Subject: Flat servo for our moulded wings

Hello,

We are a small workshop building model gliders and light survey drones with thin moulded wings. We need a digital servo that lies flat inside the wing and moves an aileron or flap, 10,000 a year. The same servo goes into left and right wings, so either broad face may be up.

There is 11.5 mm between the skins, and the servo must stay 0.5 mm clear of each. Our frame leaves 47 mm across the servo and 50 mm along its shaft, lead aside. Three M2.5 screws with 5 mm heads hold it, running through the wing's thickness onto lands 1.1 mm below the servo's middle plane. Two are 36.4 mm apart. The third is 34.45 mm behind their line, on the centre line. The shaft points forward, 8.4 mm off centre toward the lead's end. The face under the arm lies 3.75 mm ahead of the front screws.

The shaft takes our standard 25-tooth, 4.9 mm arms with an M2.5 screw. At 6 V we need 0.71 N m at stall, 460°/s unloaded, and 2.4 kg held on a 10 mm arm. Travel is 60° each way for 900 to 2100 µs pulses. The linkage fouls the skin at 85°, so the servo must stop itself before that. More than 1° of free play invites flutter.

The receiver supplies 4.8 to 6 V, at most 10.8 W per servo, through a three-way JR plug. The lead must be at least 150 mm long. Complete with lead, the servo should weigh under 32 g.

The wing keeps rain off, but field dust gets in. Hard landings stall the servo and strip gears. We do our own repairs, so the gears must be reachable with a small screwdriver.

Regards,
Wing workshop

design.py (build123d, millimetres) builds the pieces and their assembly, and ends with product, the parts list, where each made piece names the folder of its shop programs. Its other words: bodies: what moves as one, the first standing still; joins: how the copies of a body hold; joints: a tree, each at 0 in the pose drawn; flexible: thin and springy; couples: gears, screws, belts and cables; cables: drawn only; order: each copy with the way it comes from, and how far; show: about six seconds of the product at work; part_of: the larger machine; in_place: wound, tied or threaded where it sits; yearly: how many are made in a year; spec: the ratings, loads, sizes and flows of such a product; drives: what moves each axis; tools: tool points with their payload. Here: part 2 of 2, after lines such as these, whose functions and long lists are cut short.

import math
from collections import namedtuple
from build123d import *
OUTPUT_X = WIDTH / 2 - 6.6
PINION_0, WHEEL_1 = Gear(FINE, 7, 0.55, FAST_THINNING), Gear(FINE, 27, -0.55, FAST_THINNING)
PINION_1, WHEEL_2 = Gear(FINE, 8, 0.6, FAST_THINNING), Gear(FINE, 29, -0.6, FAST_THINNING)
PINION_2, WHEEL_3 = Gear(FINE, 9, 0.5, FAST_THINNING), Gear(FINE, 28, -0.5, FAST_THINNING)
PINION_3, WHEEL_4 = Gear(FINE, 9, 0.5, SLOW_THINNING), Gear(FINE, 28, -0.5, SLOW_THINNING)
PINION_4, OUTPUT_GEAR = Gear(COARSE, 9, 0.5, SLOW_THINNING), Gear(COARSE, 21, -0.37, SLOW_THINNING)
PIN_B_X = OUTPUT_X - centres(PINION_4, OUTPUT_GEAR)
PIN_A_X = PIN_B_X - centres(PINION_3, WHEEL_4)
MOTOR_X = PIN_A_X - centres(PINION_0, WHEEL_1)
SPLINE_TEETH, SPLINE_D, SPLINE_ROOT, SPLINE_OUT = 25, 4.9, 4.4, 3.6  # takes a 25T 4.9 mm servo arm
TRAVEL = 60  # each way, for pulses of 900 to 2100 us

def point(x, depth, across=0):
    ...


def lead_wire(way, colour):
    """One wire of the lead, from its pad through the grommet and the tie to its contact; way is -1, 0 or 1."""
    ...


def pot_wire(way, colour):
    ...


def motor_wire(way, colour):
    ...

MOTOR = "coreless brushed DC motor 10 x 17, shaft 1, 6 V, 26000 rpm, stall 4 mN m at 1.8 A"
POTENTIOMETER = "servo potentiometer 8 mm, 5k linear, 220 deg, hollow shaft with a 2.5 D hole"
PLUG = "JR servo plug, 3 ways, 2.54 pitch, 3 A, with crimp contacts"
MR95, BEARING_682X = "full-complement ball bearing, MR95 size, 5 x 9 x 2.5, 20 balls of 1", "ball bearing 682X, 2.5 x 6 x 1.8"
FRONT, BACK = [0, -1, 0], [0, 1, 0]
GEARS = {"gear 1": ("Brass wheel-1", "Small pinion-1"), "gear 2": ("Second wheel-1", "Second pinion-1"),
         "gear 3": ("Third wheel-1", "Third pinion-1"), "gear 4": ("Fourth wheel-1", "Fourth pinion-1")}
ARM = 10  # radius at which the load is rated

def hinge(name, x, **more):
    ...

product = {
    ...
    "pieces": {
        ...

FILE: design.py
        "Upper bearing inner ring": {"bought": MR95, "material": "bearing steel 100Cr6", "finish": "steel", "grams": 0.16},
        "Upper bearing outer ring": {"bought": MR95, "material": "bearing steel 100Cr6", "finish": "steel", "grams": 0.34},
        "Lower bearing inner ring": {"bought": BEARING_682X, "material": "bearing steel 100Cr6", "finish": "steel", "grams": 0.07},
        "Lower bearing outer ring": {"bought": BEARING_682X, "material": "bearing steel 100Cr6", "finish": "steel", "grams": 0.15},
        "Motor can": {"bought": MOTOR, "material": "steel, nickel plated", "finish": "nickel", "grams": 6.2},
        "Motor rotor": {"bought": MOTOR, "material": "stainless steel", "finish": "steel", "grams": 0.1},
        "Potentiometer body": {"bought": POTENTIOMETER, "material": "PBT-GF30", "finish": "black plastic", "grams": 0.4},
        "Potentiometer shaft": {"bought": POTENTIOMETER, "material": "acetal (POM)", "finish": "white plastic", "grams": 0.03},
        "Plug housing": {"bought": PLUG, "material": "PA6", "finish": "#2e2f33 plastic", "grams": 0.2},
        "Socket contact": {"bought": PLUG, "material": "phosphor bronze", "finish": "nickel", "grams": 0.06},
        "Twist tie": {"bought": "twist tie, gold foil on a 0.5 wire", "material": "steel wire in foil", "finish": "gold", "grams": 0.1, "flexible": True},
    },
    "bodies": {
        "case": [],
        "output": ["Output shaft-1", "Upper bearing inner ring-1", "Lower bearing inner ring-1", "Potentiometer shaft-1"],
        **{name: list(copies) for name, copies in GEARS.items()},
        "rotor": ["Motor rotor-1", "Motor pinion-1"],
    },
    "joins": [
        *[[*copies, "press"] for copies in GEARS.values()],  # on the turned-down teeth; gears 3 and 4 are splined as well
        ["Motor pinion-1", "Motor rotor-1", "press"],
        ["Motor can-1", "Middle section-1", "glue"],  # retaining compound, in the bore and on the front face
        ["Gear pin-1", "Top cover-1", "press"], ["Main gear pin-1", "Top cover-1", "press"],
        ["Upper bearing outer ring-1", "Top cover-1", "press"], ["Lower bearing outer ring-1", "Middle section-1", "press"],
        # The inner rings are a push fit, size for size, so that cover and shaft come off by hand
        ["Upper bearing inner ring-1", "Output shaft-1", "press"], ["Lower bearing inner ring-1", "Output shaft-1", "press"],
        ["Potentiometer shaft-1", "Output shaft-1", "press"],  # keyed by the flat
        ["Controller board-1", "Middle section-1", "glue"],  # a dab of silicone, which peels for repair
        # Self-adhesive
        *[[copy, "Bottom case-1", "glue"] for copy in ("Insulating film-1", "Insulating film-2", "Foam pad-1", "Label-1", "Label-2")],
        ["Label-1", "Middle section-1", "glue"], ["Label-2", "Middle section-1", "glue"],
    ],
    "joints": [
        hinge("output", OUTPUT_X, range=[-TRAVEL, TRAVEL]),  # the controller's range; the tab meets its stops at STOP_ANGLE
        hinge("gear 4", PIN_B_X), hinge("gear 3", PIN_A_X), hinge("gear 2", PIN_B_X), hinge("gear 1", PIN_A_X), hinge("rotor", MOTOR_X),
    ],
    "couples": [
        {"follows": "gear 4", "drive": "output", "ratio": -OUTPUT_GEAR.teeth / PINION_4.teeth, "between": ["Fourth pinion-1", "Output shaft-1"]},
        {"follows": "gear 3", "drive": "gear 4", "ratio": -WHEEL_4.teeth / PINION_3.teeth, "between": ["Third pinion-1", "Fourth wheel-1"]},
        {"follows": "gear 2", "drive": "gear 3", "ratio": -WHEEL_3.teeth / PINION_2.teeth, "between": ["Second pinion-1", "Third wheel-1"]},
        {"follows": "gear 1", "drive": "gear 2", "ratio": -WHEEL_2.teeth / PINION_1.teeth, "between": ["Small pinion-1", "Second wheel-1"]},
        {"follows": "rotor", "drive": "gear 1", "ratio": -WHEEL_1.teeth / PINION_0.teeth, "between": ["Motor pinion-1", "Brass wheel-1"]},
    ],
    # 4 mN m, less 3% lost in lead and bridge, x 316 x 0.9 a stage (teeth and pin) = 0.72 N m at stall; a third of that for good.
    # 26000 rpm, less 6% for the train's drag, / 316 = 0.13 s for 60 degrees. Free play at the spline: 0.7 degrees.
    "drives": [{"joint": "output", "by": ["Motor can-1", "Motor rotor-1"], "rated": 0.24, "peak": 0.71, "speed": 460}],
    # The arm is the user's: the load hangs where the hole of a 10 mm arm would be
    "tools": [{"on": "Output shaft-1", "at": point(OUTPUT_X + ARM, -SPLINE_OUT / 2), "payload_kg": 2.4}],
    # Rails: 4.8 to 6 V, 1.8 A at stall, from the receiver through the 3 A plug and the red and brown wires to J1;
    #   3.3 V, 10 mA, from regulator U2, for controller U1 and the potentiometer.
    # Motor: MOSFET bridge Q1 to Q4 (5 A; Q5 and Q6 switch its high side), J2, red and blue wires.
    # Potentiometer: J3, three wires, wiper filtered by C5 into U1's converter.
    # Command: orange wire, J1, R1, U1's timer. There is no brake or stop button: it stops with its supply.
    # U1's firmware, loaded at TP1, closes the loop, sets neutral and end points, backs off in a stall
    #   and holds the supply current, measured across a shunt, to 1.8 A
    "cables": [
        lead_wire(-1, "#43201f"), lead_wire(0, "#dc2f2c"), lead_wire(1, "#ff9d35"),
        pot_wire(-1, "black"), pot_wire(0, "white"), pot_wire(1, "red"),
        motor_wire(-1, "red"), motor_wire(1, "blue"),
    ],
    "order": [
        # The train is built in the cover, which lies on its face. Teeth and pins are greased.
        {"put": ["Top cover-1"]},
        {"put": ["Upper bearing outer ring-1", "Upper bearing inner ring-1"], "from": BACK, "travel": 10},
        {"put": ["Gear pin-1", "Main gear pin-1"], "from": BACK, "travel": 10},
        {"put": ["Output shaft-1"], "from": BACK, "travel": 15},
        *[step for name, (wheel_copy, pinion_copy) in reversed(GEARS.items()) for step in (
            {"group": name, "steps": [{"put": [wheel_copy]}, {"put": [pinion_copy], "from": FRONT, "travel": 4}]},
            {"put": ["@" + name], "from": BACK, "travel": 15})],
        {"group": "deck", "steps": [{"put": ["Middle section-1"]}, {"put": ["Lower bearing outer ring-1", "Lower bearing inner ring-1"], "from": FRONT, "travel": 10}]},
        {"put": ["@deck"], "from": BACK, "travel": 14},
        # A flat ram presses the pinion flush with the shaft's end, against an anvil under the shaft.
        {"group": "motor", "steps": [{"put": ["Motor can-1", "Motor rotor-1"]}, {"put": ["Motor pinion-1"], "from": FRONT, "travel": 5}]},
        {"put": ["@motor"], "from": BACK, "travel": 12},
        {"put": ["Potentiometer body-1", "Potentiometer shaft-1"], "from": BACK, "travel": 12},
        {"put": ["Potentiometer retainer-1"], "from": BACK, "travel": 8},
        {"put": ["Potentiometer screw-1", "Potentiometer screw-2"], "from": BACK, "travel": 8},  # with thread lock
        {"put": ["Controller board-1"], "from": BACK, "travel": 18},  # its eight wires are soldered now, while it lies open
        {"put": ["Grommet-1"], "from": [1, 0, 0], "travel": 10},  # drawn along the lead
        {"group": "bottom", "steps": [
            {"put": ["Bottom case-1"]},
            {"put": ["Insulating film-1"], "path": [[0, 0, 1], [0, -20, 0]]},
            {"put": ["Insulating film-2"], "path": [[0, 0, -1], [0, -20, 0]]},
            {"put": ["Foam pad-1"], "from": FRONT, "travel": 20}]},
        {"put": ["@bottom"], "from": BACK, "travel": 20},
        {"put": [f"Case screw-{n}" for n in (1, 3)], "from": FRONT, "travel": 24},  # all four with thread lock
        {"put": [f"Case screw-{n}" for n in (2, 4)], "from": FRONT, "travel": 24},
        {"put": ["Label-1"], "from": [0, 0, 1], "travel": 5},
        {"put": ["Label-2"], "from": [0, 0, -1], "travel": 5},
        # The contacts are crimped on the lead and clicked into the housing one by one
        {"put": ["Plug housing-1", "Socket contact-1", "Socket contact-2", "Socket contact-3"], "from": BACK, "travel": 20},
        {"put": ["Twist tie-1"], "in_place": "wound"},
    ],
    "show": [
        {"move": {"output": TRAVEL}, "seconds": 1}, {"move": {"output": -TRAVEL}, "seconds": 2},
        {"move": {"output": TRAVEL / 2}, "seconds": 1.2}, {"move": {"output": -TRAVEL / 4}, "seconds": 1}, {"move": {"output": 0}, "seconds": 0.8},
    ],
    "part_of": "model aircraft wing",
    "spec": {"grams": 27, "volts": 6, "watts": 10.8, "loads": [{"joint": "output", "newton_metres": 0.71}]},
}
